Hand-over note: two-plate rotor for the benchtop vacuum concentrator

The customer's labs dry samples in 96-well plates, but their concentrators only take tubes. They want an interchangeable swing-out rotor for two plates. We expect 300 a year. Works cost should stay under €400, with no more than €5,000 of tooling.

**Plates.** Standard ANSI/SLAS footprint, 127.76 x 85.48 mm, 14.35 mm high, up to 90 g filled. They are filled outside the machine, then laid in and lifted out with gloved fingers while the rotor stands on the bench or sits on its shaft. At rest they must lie level within 5°, or full wells spill.

**Running.** 300 to 2,000 rpm, anticlockwise from above. At 2,000 rpm the well bottoms need at least 340 x g, and no part may come nearer than a factor of two to yield. Balance to ISO 21940 G6.3. Users match opposite plates within 1 g.

**Shaft (fixed).** Upright, ending in a cone of 20° included angle, 16 mm across at its large end and 20 mm long. A 4 mm cross pin sticks out on both sides, its centre 6 mm above the large end. The tip has an M5 thread, 10 mm deep.

**Chamber (fixed).** Everything that turns must stay within a 290 mm circle, at most 20 mm below and 100 mm above the plane of the cone's large end.

**Mass.** At most 1.7 kg with two empty plates. Users lift it out with one hand.

**Environment.** Up to 80 °C, drawn down to -92 kPa, with vapour and spills of water, ethanol and methanol. No grease or oil: it would get into the samples. The rotor is washed with neutral detergent and wiped with 70% ethanol, so spills must run off.

**Design reasoning**

The heaviest case is full speed with full plates. I allow 100 g for a plate, a little over the 90 g asked, and aim for 0.4 kg per carrier. Swung out, that 0.5 kg sits about 88 mm from the axis, so at 2,000 rpm (209 rad/s) it pulls 0.5 x 0.088 x 209² = 1.93 kN, or 965 N on each of its two pivots. Everything between plate and shaft is sized on that. The brief asks for a factor of two on yield. I work to a third of yield in the sections, because every run is a load cycle and some of the path will be welded.

**Room to swing**

The plates can hang with their long side along the pivot axis or across it. Across, a carrier 137 mm long against a 20 mm centre bar puts the pivot at least 78 mm out, and its outer edge swings 71 mm beyond that. That is 300 mm across, too much for the chamber. With the long side along the pivots, the carrier is 94.6 mm wide and its pivots sit 67 mm out. Its long folds pass 51.7 mm from the pivot. The ears' lower corners, 46 mm from the pivot and 67.5 mm from mid-length, reach furthest from the axis: the rotor sweeps 263 mm.

A field of 340 x g needs well bottoms at 76 mm radius. The pivot gives 67, so the plate must hang at least 9 mm below it. I hang the floor 22 mm below, which also puts the pivots above the plate. The well bottoms in the middle then run at 86 mm.

The same 51.7 mm passes under the pivots on every run-up. Swung out, the carrier rises 47.3 mm above them. With 20 mm free below the cone's large end and 100 mm above it, the pivots must lie between 32 and 52 mm above the cone's large end. A flat H-shaped yoke would have them at about 24. So the arms rise at 45° from the bar, and the pivots come to 39 mm.

Open hooks would let the carriers lift off for washing, but a carrier hung on one hook only would leave at speed. I use captive pins.

**The yoke**

The two carriers pull against each other through the side beams, and the centre bar sees only the difference. Each beam is 19.5 mm wide and 19 mm high at its saddle. The 965 N acts 14.5 mm above the middle of that section and 12.5 mm to the side of it. Bending and direct pull add up to about 25 MPa. Local peaks may reach 70, an estimate still to be tested.

The yoke is about 179 cm³: 0.5 kg in aluminium but 1.4 kg in steel, which would take the rotor to 2.4 kg. I choose 7075-T6. A softer grade would carry the load, but this is the piece whose failure frees both carriers, and I want the margin. It is black anodised against the vapours.

A yoke bolted up from three bars would waste less metal, but its joints would have to hold four bores true to the shaft. I mill it from one block, with 9 mm inside corners between bar and beams for the cutter. The bush seats come last, in one jig.

**A floor that must not bend**

Milling each tray from solid would turn most of a 480 cm³ block into chips, and a drawn or cast tray needs tooling. The cost aim points to laser-cut sheet with four bends. I take 304 stainless, 2 mm thick, with open corners that relieve the folds and let spills run off.

Plain, that tray fails. Loaded, its floor carries about 1.2 kN over the 135 mm between the ears, or 20 N m. At the finger notches, where the turned-up lips are only 8 mm high, the section modulus is 72 mm³. That gives 280 MPa against a yield of 215. Even a factor of two would take sheet of about 6 mm, at some 0.9 kg a tray.

Ribs are lighter. Two long ones, 3 x 14 mm, run under the floor from ear to ear. With them the modulus is about 470 mm³, and even the whole 1.93 kN gives 32.5 N m and 69 MPa, against my limit of 72. At 80 °C 304 yields at about 170, which still leaves 2.5. Two cross ribs, 8 mm deep, carry the lips. The ribs lap into each other and are laser-welded all round.

The ribs also solve the nest. If the tray's walls located the plate, its edge would ride on the 2 mm bend radius. So the floor is flat over 128.8 x 86.6 mm, and the rib ends rise through slots in the folds as eight horns, 128.4 and 86.2 mm apart. The plate has 0.32 and 0.36 mm of play a side. The walls are set against the backs of the horns in the welding jig, so the brake need not hold the width over the ears. 
In the 2 mm ear alone, 965 N on a 10 mm hole would bear 48 MPa on average, and perhaps 100 at the edges. That leaves only 1.7 at 80 °C. So a disc, 20 mm across and 1 mm thick, is welded outside each ear, round its edge and clear of the bush's flange. Over 3 mm the hole bears 32 MPa on average and perhaps 67 at the edges, which leaves 2.5. The pivot holes are reamed through ear and disc after welding.

**Pivots without grease**

Bare pins would wear the anodising, and grease is ruled out. Each arm gets a bought PTFE-lined stainless bush, 10 x 12 x 20 mm, with its flange toward the ear. The pins are 420 stainless, turned, hardened and ground to 9.96 mm. A flat head sits inside the ear and a DIN 471 circlip outside the arm. The pull is square to the pin, so the circlip only keeps it in place.

**On and off the shaft**

The cone is 20 mm long and the bar only 19 mm high, and aluminium would wear on the cone and drive pin. So the seat is a separate hub, turned from 303 stainless. Its spigot sits in a 16 mm register in the bar, and two M4 screws hold its flange. The cone centres without play, and at 10° a side it lets go when undone. An M5 x 20 flanged screw enters the shaft by 6.5 mm. Tightened to 3 kN, the screw would have 211 MPa in it, only 1.9 below yield in grade A2-70 at 80 °C. So each rotor needs a torque-limiting key, not in the model yet, set to 0.2 x 5 mm x 2 kN = 2 N m. At 2 kN the pull alone puts 141 MPa in the screw, which leaves 2.8. With a friction of 0.1 the cone then holds 4.6 N m, while running up in 20 s takes roughly 0.14. The slot over the cross pin backs this up. A hub left standing on the pin is 8 mm too high, so the screw cannot catch. With this rotation, running up tightens it.

The hub reaches 15 mm below the yoke's underside, 1 mm further than the long ribs. On the bench the rotor stands on its hub, and the ribs stop it tipping.

**Assembly**

Press the bushes in from inside the yoke, then screw the hub on from below with thread lock. In each tray the cross ribs go in first and the long ribs after them, both from below, and then a disc goes on outside each ear. Weld, ream, passivate, and pair the carriers within 0.3 g. Lower each carrier between its bushes, push the pins outward from inside the tray and fit the circlips. Run the rotor for five minutes at 2,400 rpm behind a guard, with 100 g in each tray. That is 1.44 times the pull of full speed, and no weld may crack or part bend. Then balance it whole on its cone with the carriers centred.

**Check against the brief**

- Plates: met cold, 0.32 and 0.36 mm of play a side. By 80 °C a polypropylene plate grows some 0.9 mm in length and the nest 0.13, which uses up the play, so the horns' spacing must be worked out anew. The lips are notched for fingers, but on the inner side a gloved finger has only about 17 mm between bar and plate, so that grip is to be tested.
- Level within 5°: to be tested. Friction of 0.15 on a 5 mm pin radius, with the centre of mass about 20 mm below, holds a carrier some 2° off.
- Field: met, 383 x g at the middle well bottoms and 442 at the end ones.
- Factor of two on yield: met by hand at 80 °C but for the centre screw, and to be tested. The ribs have about 2.5, and so have the pivot holes with their discs. The centre screw isn't shown: its 2.8 leaves out the twist of tightening, the spread of friction and the aluminium's growth in heat, so its key's setting must be worked out with them. All of this needs whole welds, so each rotor must first pass its run above full speed.
- Balance G6.3: missed in running. The grade allows 0.030 mm x 1.44 kg = 43 g mm, which can be reached with the carriers centred. But each carrier has 0.5 mm of end play, and two loaded ones shifted 0.25 mm the same way add 250 g mm; at the limits of tolerance it is more. Full plates shifted 0.32 mm the same way in their nests add 64 g mm. The 1 g allowed between the plates adds some 80 g mm. The play keeps the carriers from binding, but they and the plates must be held centred at every speed; the level has to be tested with whatever holds them, as its friction costs some of the 5°.
- Shaft: met, with a 20° cone, a 4.2 mm slot that clears the top of the cross pin by 0.5 mm, and 6.5 mm of the 10 mm thread used.
- Chamber: met, 263 mm across, 12.7 mm below and 86.3 mm above.
- Mass: met, 1.53 kg with empty plates. A one-hand grip isn't shown: the bar has only 9.7 mm free to each carrier's lip, so a handle must be worked out.
- Bench: met for standing on its hub, but the carriers can swing only on the shaft.
- Environment: met by the materials, without grease. Spills run off at the trays' open corners, but a film stays on the level floor until it is wiped or dries. That stays open: the floor needs a fall, unless the customer agrees to wiping. Bleach must be kept off, and polystyrene plates serve only to 65 °C; above that users need polypropylene.
- Cost and tooling: not costed, and to be priced against €400 and €5,000 before release. Folded trays, laser-cut ribs and discs, and bought bushes, screws and circlips serve the aim, while the torque-limiting key adds to the cost; only jigs are needed.

Two more points: there is no swing stop, so a carrier can be turned right over by hand and drop a full plate, and a stop beyond 90° must be worked out; and carriers are replaced only in pairs, with the rotor run above full speed and balanced again.

The model that follows does not yet have holds that centre the carriers and the plates. They must be worked out before release, firm enough to centre both at every speed and free enough to let the carriers hang level. Is G6.3 meant for the rotor alone, since plates 1 g apart exceed it by themselves?

design.py (build123d, millimetres) builds the pieces and their assembly, and ends with product, the parts list, where each made piece names the folder of its shop programs. Its other words: bodies: what moves as one, the first standing still; joins: how the copies of a body hold; joints: a tree, each at 0 in the pose drawn; holds_by: the pair that keeps a setting, or hand, or load; loose: taken away before the rest moves; lifted: off the floor for this move; flexible: thin and springy; order: each copy with the way it comes from, and how far; show: about six seconds of the product at work; stands: false if it is held, hung or bolted down; mounted: what a wall, door or bench holds; comes_out: pulls right out; spins: how it spins; hosted: borne by the machine named in part_of; part_of: the larger machine; yearly: how many are made in a year; spec: the ratings, loads, sizes and flows of such a product; tolerances: datums, sizes and fits that matter, by piece.

FILE: design.py
"""Two-place swing-out microplate rotor for a benchtop vacuum concentrator."""
from math import pi, radians, tan

from build123d import *


# Plate to ANSI/SLAS 1 to 4 (SBS): a frame with eight strips of twelve wells
PLATE_L, PLATE_W, PLATE_H, PLATE_R, FLANGE_H = 127.76, 85.48, 14.35, 3, 2.41
FRAME_L, FRAME_W, FRAME_H, FRAME_R, A1_CUT = 122.5, 80.5, 12.5, 1.5, 7
PITCH, COLUMNS, ROWS = 9, 12, 8
WELL_D, WELL_RIM_D, TAB_L, TAB_T, LUG_W, LUG_LENGTHS = 6.9, 8.2, 5, 1, 4, (3.5, 7)
WELL_DEPTH, WELL_FOOT_D, GRID_Z, PLATE_WALL = 11, 7.8, 7, 1.2

# Carrier: an SBS nest between the horns of its ribs, on a flat floor that is larger than the nest
NEST_L, NEST_W, FLAT_MARGIN = 128.4, 86.2, 0.2
FLAT_L, FLAT_W = NEST_L + 2 * FLAT_MARGIN, NEST_W + 2 * FLAT_MARGIN
SHEET, BEND_R = 2, 2
FOLD_R = BEND_R + SHEET
CARRIER_L, CARRIER_W = FLAT_L + 2 * FOLD_R, FLAT_W + 2 * FOLD_R
DROP = 24  # pivot axis to the underside of the floor
EAR_W, EAR_APEX, EAR_SLOPE, EAR_HOLE, CORNER_R = 80, 14, 28, 10, 10
DISC_D, DISC_T = 20, 1  # welded outside each ear to thicken it round the pivot hole; its edge weld clears the bush's flange
LIP_L, LIP_H, NOTCH_R, NOTCH_BLEND = 100, 18, 10, 5
RELIEF_R = (FLAT_W - EAR_W) / 2

# Ribs welded under the floor: the long ones carry it from ear to ear at full speed, the cross ones carry the lips
RIB_T, RIB_PLAY, RIB_R, LAP = 3, 0.1, 15, 4
LONG_PITCH, LONG_DEPTH, LONG_SLOPE, LONG_NOSE = 52, 14, 50, 2
CROSS_PITCH, CROSS_DEPTH, CROSS_SLOPE = 64, 8, 35
HORN_H, HORN_FACE, SHOULDER_H = 8, 4.5, 0.5  # the ribs' ends rise through the folds as horns with a lead-in

# Flanged bush in each arm, with the diameters of ISO 3547; its flange keeps the ear off the arm
BUSH_BORE, BUSH_D, BUSH_L, BUSH_FLANGE_D, BUSH_FLANGE_T, BUSH_PRESS, END_PLAY = 10, 12, 20, 18, 1, 0.04, 0.5
BUSH_ROOT_R = 1  # behind the folded flange, the largest of ISO 3547; the seat is chamfered by as much

# Yoke
ARM_W, ARM_H, ARM_REACH = 19.5, 20, 83
GAP = CARRIER_L + 2 * (DISC_T + BUSH_FLANGE_T) + END_PLAY
SPAN = GAP + 2 * ARM_W
BAR_W, BAR_H, WEB_R, EDGE_R, FOOT_R, FOOT_L = 20, 19, 9, 1, 0.5, 6
PIVOT_Y, PIVOT_Z = 67, 24
ARM_LOW, ARM_TOP, TIP_Y = PIVOT_Z - ARM_H / 2, PIVOT_Z + ARM_H / 2, ARM_REACH - ARM_H / 2
SADDLE_W, KEEL_W, KEEL_R, ARMPIT_R, SHOULDER_R = 11, 30, 10, 15, 18
ARMPIT_Y, SHOULDER_Y = KEEL_W / 2 + ARM_LOW, SADDLE_W / 2 + ARM_TOP - BAR_H  # the arms rise at 45 degrees
SEAT_D, SEAT_DEPTH = 12.5, 0.5
SCREW_HOLE, REGISTER_D, REGISTER_DEPTH, CHAMFER = 5.5, 16, 6.5, 0.5
TAP_D, TAP_PITCH, TAP_DEPTH, TAP_DRILL, TAP_DRILL_DEPTH = 4, 0.7, 10, 3.3, 13

# Circlip DIN 471 10 x 1 and its groove
GROOVE_D, GROOVE_W, CLIP_T, CLIP_BACK, CLIP_LUG, CLIP_EYE = 9.6, 1.1, 1, 1.8, 3.3, 1.5
CLIP_OFFSET, CLIP_SPREAD, CLIP_TURN = 0.4, 60, 60

# Pivot pin, hardened and ground for its bush; the heads stand outside the nest, and their chamfers lead a plate past
PIN_D, PIN_HEAD_D, PIN_HEAD_T, PIN_END, PIN_CHAMFER, HEAD_CHAMFER = BUSH_BORE - 0.04, 16, 1.2, 2.5, 0.6, 0.8
HEAD_PLAY, PIN_ROOT_R = 0.3, 0.2
PIN_X = CARRIER_L / 2 - SHEET - HEAD_PLAY
GROOVE_AT = SPAN / 2 - PIN_X
PIN_L = GROOVE_AT + GROOVE_W + PIN_END

# Hub for the concentrator's shaft: its self-releasing cone centres the rotor, and its 4 mm cross pin drives on the slot's flanks
HUB_D, HUB_H, HUB_ROOT_R = 21, LONG_DEPTH + 1, 0.8  # on the bench the ribs steady the rotor on its hub
CONE_D, CONE_ANGLE, CONE_L = 16, 20, 20  # at the hub's foot, included angle, and the shaft's length above the foot
SLOT_W, SLOT_DEPTH, SLOT_LEAD = 4.2, 8.5, 2  # a hub that stands on the pin is too high for the screw to catch
HUB_FLANGE_D, HUB_FLANGE_T, HUB_PCD, HUB_HOLE = 38, 4, 30, 4.5
SPIGOT_D, SPIGOT_H = REGISTER_D - 0.02, 6
CONE_TOP_D = CONE_D - 2 * (HUB_H + SPIGOT_H) * tan(radians(CONE_ANGLE / 2))

# Screws: ISO 7380-2 M5 into the concentrator's shaft, ISO 4762 M4 for the hub
SCREW_D, SCREW_FLANGE_D, SCREW_FLANGE_T, DOME_D, DOME_H, DOME_R, KEY, KEY_DEPTH = 5, 11.8, 1, 9.5, 2.75, 5, 3, 2
SCREW_L, SCREW_PITCH = 20, 0.8
HUB_SCREW_L, HUB_SCREW_HEAD_D, HUB_SCREW_HEAD_H = 12, 7, 4

# Heights in the product
AXLE_Z = HUB_H + PIVOT_Z
FLOOR_Z = AXLE_Z - DROP + SHEET
SEAT_Z = HUB_H + BAR_H - SEAT_DEPTH

UP = (Align.CENTER, Align.CENTER, Align.MIN)
DOWN = (Align.CENTER, Align.CENTER, Align.MAX)


def round_off(sketch, radius, *corners):
    fillet([sketch.vertices().sort_by_distance(corner)[0] for corner in corners], radius)


def beam_outline():
    """A side beam seen along the bar: the keel, two raised arms and the saddle between them."""
    keel, armpit, shoulder = (KEEL_W / 2, 0), (ARMPIT_Y, ARM_LOW), (SHOULDER_Y, ARM_TOP)
    with BuildSketch() as outline:
        Polygon((0, 0), keel, armpit, (TIP_Y, ARM_LOW), (TIP_Y, ARM_TOP), shoulder, (SADDLE_W / 2, BAR_H), (0, BAR_H), align=None)
        round_off(outline, KEEL_R, keel)
        round_off(outline, ARMPIT_R, armpit)
        round_off(outline, SHOULDER_R, shoulder)
        with Locations((TIP_Y, PIVOT_Z)):
            Circle(ARM_H / 2)
        mirror(about=Plane.YZ)
    return outline.sketch


def make_rotor_yoke():
    """The origin is the middle of the bar's underside."""
    outline = Plane.YZ * beam_outline()
    with BuildPart() as yoke:
        # Centre bar, flaring into the beams
        with BuildSketch():
            Rectangle(SPAN, BAR_W + 2 * WEB_R)
            with GridLocations(0, BAR_W + ARM_REACH, 1, 2):
                RectangleRounded(GAP, ARM_REACH, WEB_R, mode=Mode.SUBTRACT)
        extrude(amount=BAR_H)
        fillet(yoke.edges().group_by(Axis.Z)[-1].filter_by_position(Axis.X, -GAP / 2, GAP / 2), EDGE_R)
        extrude(outline, SPAN / 2, both=True, mode=Mode.INTERSECT)
        # Side beams; the rounding of the inner edges runs on along the underside of the bar
        for x in (-SPAN / 2, GAP / 2):
            extrude(Pos(X=x) * outline, ARM_W, dir=(1, 0, 0))
        sides = yoke.faces().filter_by(Axis.X).group_by(Axis.X)
        inner = (sides[1] + sides[2]).edges().filter_by_position(Axis.Z, BAR_H + EDGE_R, 2 * ARM_TOP)
        fillet((sides[0] + sides[3]).edges() + inner, EDGE_R)
        # Blends where the beams rise from the top of the bar
        for y in (-BAR_W / 2, BAR_W / 2):
            with BuildSketch(Plane.XZ.offset(y)):
                with Locations((0, BAR_H + FOOT_R)):
                    Rectangle(GAP, FOOT_R, align=(Align.CENTER, Align.MAX))
                    SlotOverall(GAP, 2 * FOOT_R, mode=Mode.SUBTRACT)
            extrude(amount=FOOT_L / 2, both=True)
        with Locations(Plane.YZ), Locations((-PIVOT_Y, PIVOT_Z), (PIVOT_Y, PIVOT_Z)):
            Hole(BUSH_D / 2)
        mouths = yoke.edges(Select.LAST).filter_by(GeomType.CIRCLE).group_by(Axis.X)
        chamfer(mouths[1] + mouths[2], BUSH_ROOT_R)
        # Seat for the centre screw above; register and threads for the hub below
        with Locations((0, 0, BAR_H)):
            CounterBoreHole(SCREW_HOLE / 2, SEAT_D / 2, SEAT_DEPTH)
        Hole(REGISTER_D / 2, REGISTER_DEPTH)
        Cone(REGISTER_D / 2 + CHAMFER, REGISTER_D / 2, CHAMFER, align=UP, mode=Mode.SUBTRACT)
        with Locations(-Plane.XY), PolarLocations(HUB_PCD / 2, 2):
            CounterBoreHole(TAP_DRILL / 2, TAP_D / 2, TAP_DEPTH, TAP_DRILL_DEPTH)
    return yoke.part


def floor_outline():
    """A cross: the open corners are the reliefs of the folds."""
    with BuildSketch() as floor:
        Rectangle(FLAT_L, EAR_W)
        Rectangle(LIP_L, FLAT_W)
        round_off(floor, RELIEF_R, *[(i * LIP_L / 2, j * EAR_W / 2) for i in (-1, 1) for j in (-1, 1)])
    return floor.sketch


def ear_outline():
    """From the end of its fold upward."""
    apex = DROP - FOLD_R + EAR_APEX
    shoulder = apex - EAR_W / 2 * tan(radians(EAR_SLOPE))
    peaks = (EAR_W / 2, shoulder), (0, apex), (-EAR_W / 2, shoulder)
    with BuildSketch() as ear:
        Polygon((-EAR_W / 2, 0), (EAR_W / 2, 0), *peaks, align=None)
        round_off(ear, CORNER_R, *peaks)
    return ear.sketch


def lip_outline():
    """From the end of its fold upward, with the finger notch."""
    top = LIP_H - FOLD_R
    with BuildSketch() as lip:
        Rectangle(LIP_L, top, align=(Align.CENTER, Align.MIN))
        with Locations((0, top)):
            Circle(NOTCH_R, mode=Mode.SUBTRACT)
        round_off(lip, CORNER_R, (-LIP_L / 2, top), (LIP_L / 2, top))
        round_off(lip, NOTCH_BLEND, (-NOTCH_R, top), (NOTCH_R, top))
    return lip.sketch


def make_carrier():
    """The origin lies on the pivot axis."""
    floor, ear, lip = floor_outline(), ear_outline(), lip_outline()
    fold_z = FOLD_R - DROP
    with BuildPart() as carrier:
        extrude(Pos(Z=-DROP) * floor, SHEET)
        revolve(carrier.faces().sort_by(Axis.X)[-1], Axis((FLAT_L / 2, 0, fold_z), (0, -1, 0)), 90)
        extrude(Pos(CARRIER_L / 2, 0, fold_z) * (Plane.YZ * ear), -SHEET)
        revolve(carrier.faces().sort_by(Axis.Y)[0], Axis((0, -FLAT_W / 2, fold_z), (-1, 0, 0)), 90)
        extrude(Pos(0, -CARRIER_W / 2, fold_z) * (Plane.XZ * lip), -SHEET)
        add(carrier.part, rotation=(0, 0, 180))
        # Slots right through the folds, for the ends of the ribs; the welds fill them and are dressed flush
        with BuildSketch(Plane.XY.offset(-DROP)):
            with GridLocations(CARRIER_L, LONG_PITCH, 2, 2):
                Rectangle(CARRIER_L - NEST_L + 2 * RIB_PLAY, RIB_T + 2 * RIB_PLAY)
            with GridLocations(CROSS_PITCH, CARRIER_W, 2, 2):
                Rectangle(RIB_T + 2 * RIB_PLAY, CARRIER_W - NEST_W + 2 * RIB_PLAY)
        extrude(amount=FOLD_R + SHOULDER_H + RIB_PLAY, mode=Mode.SUBTRACT)
        with Locations(Plane.YZ):
            Hole(EAR_HOLE / 2)
    return carrier.part


def make_ear_disc():
    """The origin is the middle of the face that lies on the ear."""
    with BuildPart() as disc:
        Cylinder(DISC_D / 2, DISC_T, align=UP)
        Hole(EAR_HOLE / 2)
    return disc.part


def rib_outline(nest, depth, slope, nose):
    """From the underside of the floor. Each end fills its slot, hangs below the fold by nose, and has a horn that the wall is set against."""
    wall, edge = nest / 2 + FLAT_MARGIN + BEND_R, nest / 2 + FLAT_MARGIN + FOLD_R
    chin = edge, FOLD_R - nose - FOLD_R * tan(radians(90 - slope) / 2)
    belly = edge - (chin[1] + depth) / tan(radians(slope)), -depth
    with BuildSketch() as rib:
        Polygon((0, 0), (0, -depth), belly, chin, (edge, FOLD_R + SHOULDER_H), (wall, FOLD_R + SHOULDER_H),
                (wall, SHEET + HORN_H), (nest / 2, SHEET + HORN_FACE), (nest / 2, 0), align=None)
        round_off(rib, RIB_R, belly)
        round_off(rib, FOLD_R, chin)
        mirror(about=Plane.YZ)
    return rib.sketch


def make_long_rib():
    """Lying flat, with the laps for the cross ribs in its upper edge."""
    outline = rib_outline(NEST_L, LONG_DEPTH, LONG_SLOPE, LONG_NOSE)
    with BuildPart() as rib:
        with BuildSketch():
            add(outline)
            with GridLocations(CROSS_PITCH, 0, 2, 1):
                Rectangle(RIB_T + 2 * RIB_PLAY, 2 * (LAP + RIB_PLAY), mode=Mode.SUBTRACT)
        extrude(amount=RIB_T / 2, both=True)
    return rib.part


def make_cross_rib():
    """Lying flat, with the laps for the long ribs in its lower edge."""
    outline = rib_outline(NEST_W, CROSS_DEPTH, CROSS_SLOPE, 0)
    with BuildPart() as rib:
        with BuildSketch():
            add(outline)
            with Locations((0, -LAP)), GridLocations(LONG_PITCH, 0, 2, 1):
                Rectangle(RIB_T + 2 * RIB_PLAY, CROSS_DEPTH, align=(Align.CENTER, Align.MAX), mode=Mode.SUBTRACT)
        extrude(amount=RIB_T / 2, both=True)
    return rib.part


def make_pivot_pin():
    """The origin is under the head, and the shank points up."""
    with BuildPart() as pin:
        Cylinder(PIN_HEAD_D / 2, PIN_HEAD_T, align=DOWN)
        Cylinder(PIN_D / 2, PIN_L, align=UP)
        face, root, end = pin.edges().filter_by(GeomType.CIRCLE).group_by(Axis.Z)
        chamfer(face, HEAD_CHAMFER)
        chamfer(end, PIN_CHAMFER)
        fillet(root.sort_by(SortBy.RADIUS)[0], PIN_ROOT_R)
        with BuildSketch(Plane.XY.offset(GROOVE_AT)):
            Circle(PIN_HEAD_D / 2)
            Circle(GROOVE_D / 2, mode=Mode.SUBTRACT)
        extrude(amount=GROOVE_W, mode=Mode.SUBTRACT)
    return pin.part


def make_hub():
    """The origin is the middle of the lower end."""
    with BuildPart() as hub:
        Cylinder(HUB_D / 2, HUB_H, align=UP)
        with Locations((0, 0, HUB_H)):
            Cylinder(HUB_FLANGE_D / 2, HUB_FLANGE_T, align=DOWN)
            Cylinder(SPIGOT_D / 2, SPIGOT_H, align=UP)
        Cone(CONE_D / 2, CONE_TOP_D / 2, HUB_H + SPIGOT_H, align=UP, mode=Mode.SUBTRACT)
        mouth, under, over, spigot = [rims.sort_by(SortBy.RADIUS) for rims in hub.edges().filter_by(GeomType.CIRCLE).group_by(Axis.Z)]
        chamfer([*mouth, over[-1], spigot[-1]], CHAMFER)
        fillet(under[0], HUB_ROOT_R)
        # Drive slot with a V mouth
        with BuildSketch(Plane.XZ):
            Rectangle(SLOT_W, SLOT_DEPTH, align=(Align.CENTER, Align.MIN))
            Trapezoid(SLOT_W + 2 * SLOT_LEAD, SLOT_LEAD, 45, align=(Align.CENTER, Align.MIN))
        extrude(amount=HUB_D, both=True, mode=Mode.SUBTRACT)
        with PolarLocations(HUB_PCD / 2, 2):
            Hole(HUB_HOLE / 2)
    return hub.part


def make_pivot_bush():
    """The origin is under the flange, and the sleeve points up."""
    with BuildPart() as bush:
        Cylinder(BUSH_FLANGE_D / 2, BUSH_FLANGE_T, align=DOWN)
        Cylinder((BUSH_D + BUSH_PRESS) / 2, BUSH_L - BUSH_FLANGE_T, align=UP)
        fillet(bush.edges().filter_by(GeomType.CIRCLE).group_by(Axis.Z)[1].sort_by(SortBy.RADIUS)[0], BUSH_ROOT_R)
        Hole(BUSH_BORE / 2)
    return bush.part


def make_circlip():
    """As it sits in its groove, with the gap toward +x."""
    eyes = GROOVE_D / 2 + CLIP_LUG / 2
    with BuildPart() as clip:
        with BuildSketch():
            with Locations((-CLIP_OFFSET, 0)):
                Circle(GROOVE_D / 2 + CLIP_BACK - CLIP_OFFSET)
            with Locations((eyes, 0)):
                Rectangle(eyes, eyes, mode=Mode.SUBTRACT)
            with PolarLocations(GROOVE_D / 2, 2, -CLIP_SPREAD / 2, 2 * CLIP_SPREAD):
                SlotCenterToCenter(CLIP_LUG, CLIP_LUG)
            with PolarLocations(eyes, 2, -CLIP_SPREAD / 2, 2 * CLIP_SPREAD):
                Circle(CLIP_EYE / 2, mode=Mode.SUBTRACT)
            Circle(GROOVE_D / 2, mode=Mode.SUBTRACT)
        extrude(amount=CLIP_T)
    return clip.part


def make_centre_screw():
    with BuildPart() as screw:
        with BuildSketch(Plane.XZ):
            with BuildLine():
                dome = RadiusArc((KEY * 2 / 3, DOME_H), (DOME_D / 2, SCREW_FLANGE_T), DOME_R)
                Polyline(dome @ 1, (0, SCREW_FLANGE_T), (0, DOME_H), dome @ 0)
            make_face()
        revolve()
        Cylinder(SCREW_FLANGE_D / 2, SCREW_FLANGE_T, align=UP)
        Cylinder(SCREW_D / 2, SCREW_L, align=DOWN)
        with BuildSketch(Plane.XY.offset(DOME_H)):
            RegularPolygon(KEY / 2, 6, major_radius=False)
        extrude(amount=-KEY_DEPTH, mode=Mode.SUBTRACT)
    return screw.part


def make_hub_screw():
    with BuildPart() as screw:
        Cylinder(HUB_SCREW_HEAD_D / 2, HUB_SCREW_HEAD_H, align=UP)
        Cylinder(TAP_D / 2, HUB_SCREW_L, align=DOWN)
        with BuildSketch(Plane.XY.offset(HUB_SCREW_HEAD_H)):
            RegularPolygon(KEY / 2, 6, major_radius=False)
        extrude(amount=-KEY_DEPTH, mode=Mode.SUBTRACT)
    return screw.part


def make_plate_frame():
    with BuildPart() as frame:
        with BuildSketch():
            RectangleRounded(PLATE_L, PLATE_W, PLATE_R)
        extrude(amount=FLANGE_H)
        with BuildSketch() as body:
            Rectangle(FRAME_L, FRAME_W)
            chamfer(body.vertices().sort_by_distance((FRAME_L, -FRAME_W))[0], A1_CUT)
            fillet(body.vertices(), FRAME_R)
        extrude(amount=FRAME_H)
        # Hollow skirt, window, and the grid that holds the wells
        with BuildSketch():
            offset(body.sketch, -PLATE_WALL)
        extrude(amount=GRID_Z - PLATE_WALL, mode=Mode.SUBTRACT)
        with Locations((0, 0, GRID_Z)):
            Box(COLUMNS * PITCH, ROWS * PITCH, FRAME_H, align=UP, mode=Mode.SUBTRACT)
        with GridLocations(PITCH, PITCH, COLUMNS, ROWS):
            Hole(WELL_FOOT_D / 2)
        # Corner lugs beside the strips' tabs
        with BuildSketch(Plane.XY.offset(FRAME_H)):
            for length, side in zip(LUG_LENGTHS, (-1, 1)):
                with Locations(((length - FRAME_L) / 2, side * (FRAME_W - LUG_W) / 2)):
                    RectangleRounded(length, LUG_W, FRAME_R)
        extrude(amount=PLATE_H - FRAME_H)
    return frame.part


def make_well_strip():
    """The origin lies level with the wells' mouths."""
    with BuildPart() as strip:
        Box(COLUMNS * PITCH, 2 * TAB_T, TAB_T, align=DOWN)
        with Locations((-(COLUMNS * PITCH + TAB_L) / 2, 0)):
            Box(TAB_L, WELL_FOOT_D, TAB_T, align=DOWN)
        with GridLocations(PITCH, 0, COLUMNS, 1):
            Cylinder(WELL_RIM_D / 2, PLATE_H - GRID_Z, align=DOWN)
            Cylinder(WELL_FOOT_D / 2, WELL_DEPTH + PLATE_WALL, align=DOWN)
            Hole(WELL_D / 2, WELL_DEPTH)
    return strip.part


if __name__ == "__main__":
    yoke, hub, carrier, pin = make_rotor_yoke(), make_hub(), make_carrier(), make_pivot_pin()
    bush, clip, centre_screw, hub_screw = make_pivot_bush(), make_circlip(), make_centre_screw(), make_hub_screw()
    long_rib, cross_rib, disc, frame, strip = make_long_rib(), make_cross_rib(), make_ear_disc(), make_plate_frame(), make_well_strip()
    places = (-PIVOT_Y, PIVOT_Y)
    pivots = [Pos(0, y, AXLE_Z) * Rot(Z=turn) * Rot(Y=90) for y in places for turn in (0, 180)]
    rows = [y + (row - (ROWS - 1) / 2) * PITCH for y in places for row in range(ROWS)]
    assembly = Compound(children=[
        Location((0, 0, HUB_H)) * yoke,  # Rotor yoke-1
        Location((0, 0, 0)) * hub,  # Hub-1
        *[Location((x, 0, HUB_H - HUB_FLANGE_T), (180, 0, 0)) * hub_screw for x in (-HUB_PCD / 2, HUB_PCD / 2)],  # Hub screw, thread lock
        Location((0, 0, SEAT_Z)) * centre_screw,  # Centre screw-1
        *[Location((0, y, AXLE_Z)) * carrier for y in places],  # Carrier
        *[Location((0, y + i * LONG_PITCH / 2, AXLE_Z - DROP), (90, 0, 0)) * long_rib for y in places for i in (-1, 1)],  # Long rib
        *[Location((i * CROSS_PITCH / 2, y, AXLE_Z - DROP), (90, 90, 0)) * cross_rib for y in places for i in (-1, 1)],  # Cross rib
        *[pivot * Pos(Z=CARRIER_L / 2) * disc for pivot in pivots],  # Ear disc
        *[pivot * Pos(Z=PIN_X) * pin for pivot in pivots],  # Pivot pin
        *[pivot * Pos(Z=GAP / 2) * bush for pivot in pivots],  # Pivot bush
        *[pivot * Pos(Z=SPAN / 2 + GROOVE_W - CLIP_T) * Rot(Z=180 - CLIP_TURN) * clip for pivot in pivots],  # Circlip
        *[Location((0, y, FLOOR_Z)) * frame for y in places],  # Plate frame
        *[Location((0, y, FLOOR_Z + PLATE_H)) * strip for y in rows],  # Well strip
    ])


def copies(piece, *numbers):
    return [f"{piece}-{n}" for n in numbers]


SIDES, PINS, HUB_SCREWS = {1: -1, 2: 1}, (1, 2, 3, 4), copies("Hub screw, thread lock", 1, 2)
PAIRS = {n: (2 * n - 1, 2 * n) for n in SIDES}
RIBS = {n: copies("Cross rib", *PAIRS[n]) + copies("Long rib", *PAIRS[n]) for n in SIDES}
DISCS = {n: copies("Ear disc", *PAIRS[n]) for n in SIDES}
PLATES = {n: [f"Plate frame-{n}", *copies("Well strip", *range((n - 1) * ROWS + 1, n * ROWS + 1))] for n in SIDES}
PLATE = {"bought": "96-well strip plate, ANSI/SLAS footprint", "material": "PS medical", "prop": True}
A2 = {"material": "stainless steel 304", "finish": "stainless steel"}
RPM, PLATE_LIFT = 2000, 40
UNDONE = round(360 * (SCREW_L - SEAT_Z + CONE_L) / SCREW_PITCH)
LOADED_KG, MASS_RADIUS = 0.5, 88  # a carrier with a brimful plate of 100 g, swung out
PULL = round(LOADED_KG * MASS_RADIUS / 1000 * (RPM * pi / 30) ** 2)
KEY_AT, LIP_AT = [0, 0, SEAT_Z + DOME_H], [LIP_L / 4, -PIVOT_Y - CARRIER_W / 2, FLOOR_Z + LIP_H / 2]
NOTCH_AT = [0, -PIVOT_Y - FRAME_W / 2, FLOOR_Z + LIP_H / 2]

product = {
    "name": "Swing-out microplate rotor",
    "part_of": "vacuum concentrator centrifuge",
    "yearly": 300,
    "pieces": {
        "Rotor yoke": {"folder": "rotor_yoke", "material": "aluminium 7075-T6", "finish": "black anodised"},
        "Hub": {"folder": "hub", "material": "stainless steel 303", "finish": "stainless steel"},
        "Carrier": {"folder": "carrier", **A2},
        "Long rib": {"folder": "long_rib", **A2},
        "Cross rib": {"folder": "cross_rib", **A2},
        "Ear disc": {"folder": "ear_disc", **A2},
        "Pivot pin": {"folder": "pivot_pin", "material": "stainless steel 420", "finish": "stainless steel"},
        "Hub screw, thread lock": {"bought": f"ISO4762 M{TAP_D}x{HUB_SCREW_L}", **A2},
        "Centre screw": {"bought": f"flanged button head screw ISO 7380-2 M{SCREW_D}x{SCREW_L}", **A2,
                         "threads": [{"male": True, "d": SCREW_D, "pitch": SCREW_PITCH, "from": [0, 0, 0], "to": [0, 0, -SCREW_L]}]},
        "Pivot bush": {"bought": f"flanged plain bush {BUSH_BORE} x {BUSH_D} x {BUSH_L}, PTFE-lined stainless", "material": "PTFE", "finish": "black plastic"},
        "Circlip": {"bought": "circlip DIN 471 10 x 1", "material": "stainless spring steel 301", "finish": "stainless steel", "flexible": True},
        "Plate frame": {**PLATE, "finish": "white plastic"},
        "Well strip": {**PLATE, "finish": "clear"},
    },
    "bodies": {
        "rotor": ["Rotor yoke-1", "Hub-1", *HUB_SCREWS, *copies("Pivot bush", *PINS), *copies("Pivot pin", *PINS), *copies("Circlip", *PINS)],
        "screw": ["Centre screw-1"],
        **{f"carrier {n}": [f"Carrier-{n}", *RIBS[n], *DISCS[n]] for n in SIDES},
        **{f"plate {n}": PLATES[n] for n in SIDES},
    },
    "joins": [
        # The ribs are laser-welded all round in a jig that holds the floor flat and the walls against the horns
        *[[rib, f"Carrier-{n}", "weld"] for n in SIDES for rib in RIBS[n]],
        *[[f"Cross rib-{i}", f"Long rib-{j}", "weld"] for n in SIDES for i in PAIRS[n] for j in PAIRS[n]],
        *[[disc, f"Carrier-{n}", "weld"] for n in SIDES for disc in DISCS[n]],
        *[[f"Pivot bush-{n}", "Rotor yoke-1", "press"] for n in PINS],
        *[[f"Circlip-{n}", f"Pivot pin-{n}", "snap"] for n in PINS],
    ],
    "joints": [
        # The screw draws the hub onto the cone; the shaft turns anticlockwise from above, so that running up tightens it
        {"name": "fix", "type": "screw", "on": "rotor", "moves": "screw", "at": [0, 0, SEAT_Z], "axis": [0, 0, 1], "pitch": SCREW_PITCH,
         "range": [0, UNDONE], "hosted": True, "comes_out": True},
        # The carriers have no stop: their weight levels them in the dry bushes, and the spin swings them out
        # They pass 13 below the hub's foot, so they swing only once the rotor is lifted onto its shaft
        *[{"name": f"swing {n}", "type": "hinge", "on": "rotor", "moves": f"carrier {n}", "at": [0, side * PIVOT_Y, AXLE_Z], "axis": [side, 0, 0],
           "holds_by": "load", "lifted": True} for n, side in SIDES.items()],
        *[{"name": f"load {n}", "type": "slide", "on": f"carrier {n}", "moves": f"plate {n}", "at": [0, side * PIVOT_Y, FLOOR_Z], "axis": [0, 0, 1],
           "range": [0, PLATE_LIFT], "loose": True} for n, side in SIDES.items()],
    ],
    "spins": {"axis": [0, 0, 1], "at": [0, 0, 0]},
    "stands": False,
    "mounted": ["Hub-1"],
    "order": [
        {"put": ["Rotor yoke-1"]},
        {"put": copies("Pivot bush", 1, 3), "from": [-1, 0, 0], "travel": 25},
        {"put": copies("Pivot bush", 2, 4), "from": [1, 0, 0], "travel": 25},
        {"put": ["Hub-1"], "from": [0, 0, -1], "travel": 10},
        {"put": HUB_SCREWS, "from": [0, 0, -1], "travel": 40},
        *[{"group": f"tray {n}", "steps": [{"put": [f"Carrier-{n}"]},
                                           {"put": RIBS[n][:2], "from": [0, 0, -1], "travel": 15},
                                           {"put": RIBS[n][2:], "from": [0, 0, -1], "travel": 20},
                                           {"put": DISCS[n][:1], "from": [1, 0, 0], "travel": 10},
                                           {"put": DISCS[n][1:], "from": [-1, 0, 0], "travel": 10}]} for n in SIDES],
        # The two carriers are a numbered pair, matched by mass
        *[{"put": [f"@tray {n}"], "from": [0, 0, 1], "travel": 55} for n in SIDES],
        {"put": copies("Pivot pin", 1, 3), "from": [-1, 0, 0], "travel": 30},
        {"put": copies("Pivot pin", 2, 4), "from": [1, 0, 0], "travel": 30},
        {"put": copies("Circlip", 1, 3), "from": [1, 0, 0], "travel": 10},
        {"put": copies("Circlip", 2, 4), "from": [-1, 0, 0], "travel": 10},
        # Here the whole rotor is balanced on its cone, with the carriers centred and swung out
        {"put": ["Centre screw-1"], "from": [0, 0, 1], "travel": 30},
        *[{"put": PLATES[n], "from": [0, 0, 1], "travel": PLATE_LIFT} for n in SIDES],
    ],
    "show": [
        {"move": {"spin": 360, "swing 1": 89, "swing 2": 89}, "seconds": 1.7},
        {"move": {"spin": 1080}, "seconds": 1.6, "steady": True},
        {"move": {"spin": 1440, "swing 1": 0, "swing 2": 0}, "seconds": 1.7},
        {"move": {"load 1": PLATE_LIFT, "load 2": PLATE_LIFT}, "seconds": 0.7},
        {"move": {"load 1": 0, "load 2": 0}, "seconds": 0.7},
    ],
    "spec": {
        "mates": [["Carrier-1", "SBS nest"], ["Plate frame-1", "SBS plate"]],
        # The temperatures are the rotor's; above 65 C it takes polypropylene plates in place of these
        "wetted": ["Well strip-1"], "meets": ["water", "ethanol"], "range_c": [4, 80], "celsius": [4, 80],
        "rcf": 430, "rpm": RPM,
        "size": [None, 2 * PIVOT_Y + CARRIER_W, None], "grams": 1530,
        "balance": {"grade": "ISO 21940 G6.3, whole rotor", "carriers_within_g": 0.3, "plates_within_g": 1},
        "loads": [{"on": f"Carrier-{n}", "newtons": PULL, "way": [0, 0, -1]} for n in SIDES],
        "acts": [
            {"act": "lift", "mate": "drive shaft", "grip": "Rotor yoke-1", "at": [0, 0, HUB_H + BAR_H / 2],
             "curve": [[0, 0], [1, 15], [CONE_L, 15]], "source": "worked"},
            {"act": "rotor fix", "joint": "fix", "from": UNDONE, "to": 0, "grip": "Centre screw-1", "at": KEY_AT, "hold": "Rotor yoke-1",
             "by": [["Centre screw-1", "Rotor yoke-1"], "thread in the drive shaft"], "curve": [[UNDONE, 10], [30, 20], [0, 2000]], "source": "worked"},
            {"act": "tip the carrier", "joint": "swing 1", "from": 0, "to": 90, "grip": "Carrier-1", "at": LIP_AT, "hold": "Rotor yoke-1",
             "curve": [[0, 0.1], [30, 0.8], [60, 1.3], [90, 1.5]], "source": "worked"},
            {"act": "lay the plate in", "joint": "load 1", "from": PLATE_LIFT, "to": 0, "grip": "Plate frame-1", "at": NOTCH_AT, "hold": "Carrier-1",
             "curve": [[PLATE_LIFT, -0.5], [0, -0.5]], "source": "worked"},
            {"act": "lift the plate out", "joint": "load 1", "from": 0, "to": PLATE_LIFT, "grip": "Plate frame-1", "at": NOTCH_AT, "hold": "Carrier-1",
             "curve": [[0, 0.5], [PLATE_LIFT, 0.5]], "source": "worked"},
            {"act": "undo the centre screw with a hex key", "joint": "fix", "from": 0, "to": UNDONE, "grip": "Centre screw-1", "at": KEY_AT, "hold": "Rotor yoke-1",
             "by": [["Centre screw-1", "Rotor yoke-1"], "thread in the drive shaft"], "curve": [[0, 1600], [30, 20], [UNDONE, 10]], "source": "worked"},
        ],
    },
    "tolerances": {
        "Rotor yoke": {"general": "ISO 2768-mK", "datums": [[HUB_PCD, 0, 0], [0, REGISTER_D / 2, REGISTER_DEPTH / 2]], "features": [
            {"at": [0, REGISTER_D / 2, REGISTER_DEPTH / 2], "size": "H7"},
            *[{"at": [x * (SPAN - ARM_W) / 2, y * PIVOT_Y, PIVOT_Z], "size": "H7", "position": 0.05, "ra": 1.6} for x in (-1, 1) for y in (-1, 1)],
            *[{"at": [x * width / 2, PIVOT_Y / 2, PIVOT_Z], "place": 0.05} for x in (-1, 1) for width in (GAP, SPAN)]]},
        # The cone is checked on a plug gauge, and runs true to the spigot within 0.02
        "Hub": {"general": "ISO 2768-mK", "datums": [[0, HUB_PCD / 2, HUB_H], [0, SPIGOT_D / 2, HUB_H + SPIGOT_H / 2]], "features": [
            {"at": [0, SPIGOT_D / 2, HUB_H + SPIGOT_H / 2], "size": "js7", "ra": 0.8}]},
        # The horns and the welding jig set the width over the ears, not the brake; a gauge checks it
        "Carrier": {"general": "ISO 2768-mK", "datums": [[0, 0, SHEET - DROP]], "features": [
            *[{"at": [x * (CARRIER_L - SHEET) / 2, 0, 0], "size": "H8", "position": 0.1} for x in (-1, 1)],
            *[{"at": [x * CARRIER_L / 2, 0, -EAR_HOLE], "place": 0.1} for x in (-1, 1)]]},
        "Long rib": {"general": "ISO 2768-mK", "features": [
            {"at": [x * width / 2, HORN_FACE + 1, 0], "place": 0.1} for x in (-1, 1) for width in (NEST_L, FLAT_L + 2 * BEND_R)]},
        "Cross rib": {"general": "ISO 2768-mK", "features": [{"at": [x * NEST_W / 2, HORN_FACE, 0], "place": 0.1} for x in (-1, 1)]},
        # The hole is reamed together with the ear's, after welding
        "Ear disc": {"general": "ISO 2768-mK", "features": [
            {"at": [0, EAR_HOLE / 2, DISC_T / 2], "size": "H8"},
            {"at": [0, (EAR_HOLE + DISC_D) / 4, DISC_T], "place": 0.05}]},
        "Pivot pin": {"general": "ISO 2768-mK", "datums": [[0, PIN_HEAD_D / 2 - 1, 0], [0, PIN_D / 2, PIN_L / 2]], "features": [
            {"at": [0, PIN_D / 2, PIN_L / 2], "size": "js7", "ra": 0.4},
            {"at": [0, (PIN_D + GROOVE_D) / 4, GROOVE_AT + GROOVE_W], "place": 0.05},
            {"at": [0, 0, -PIN_HEAD_T], "place": 0.05}]},
    },
}
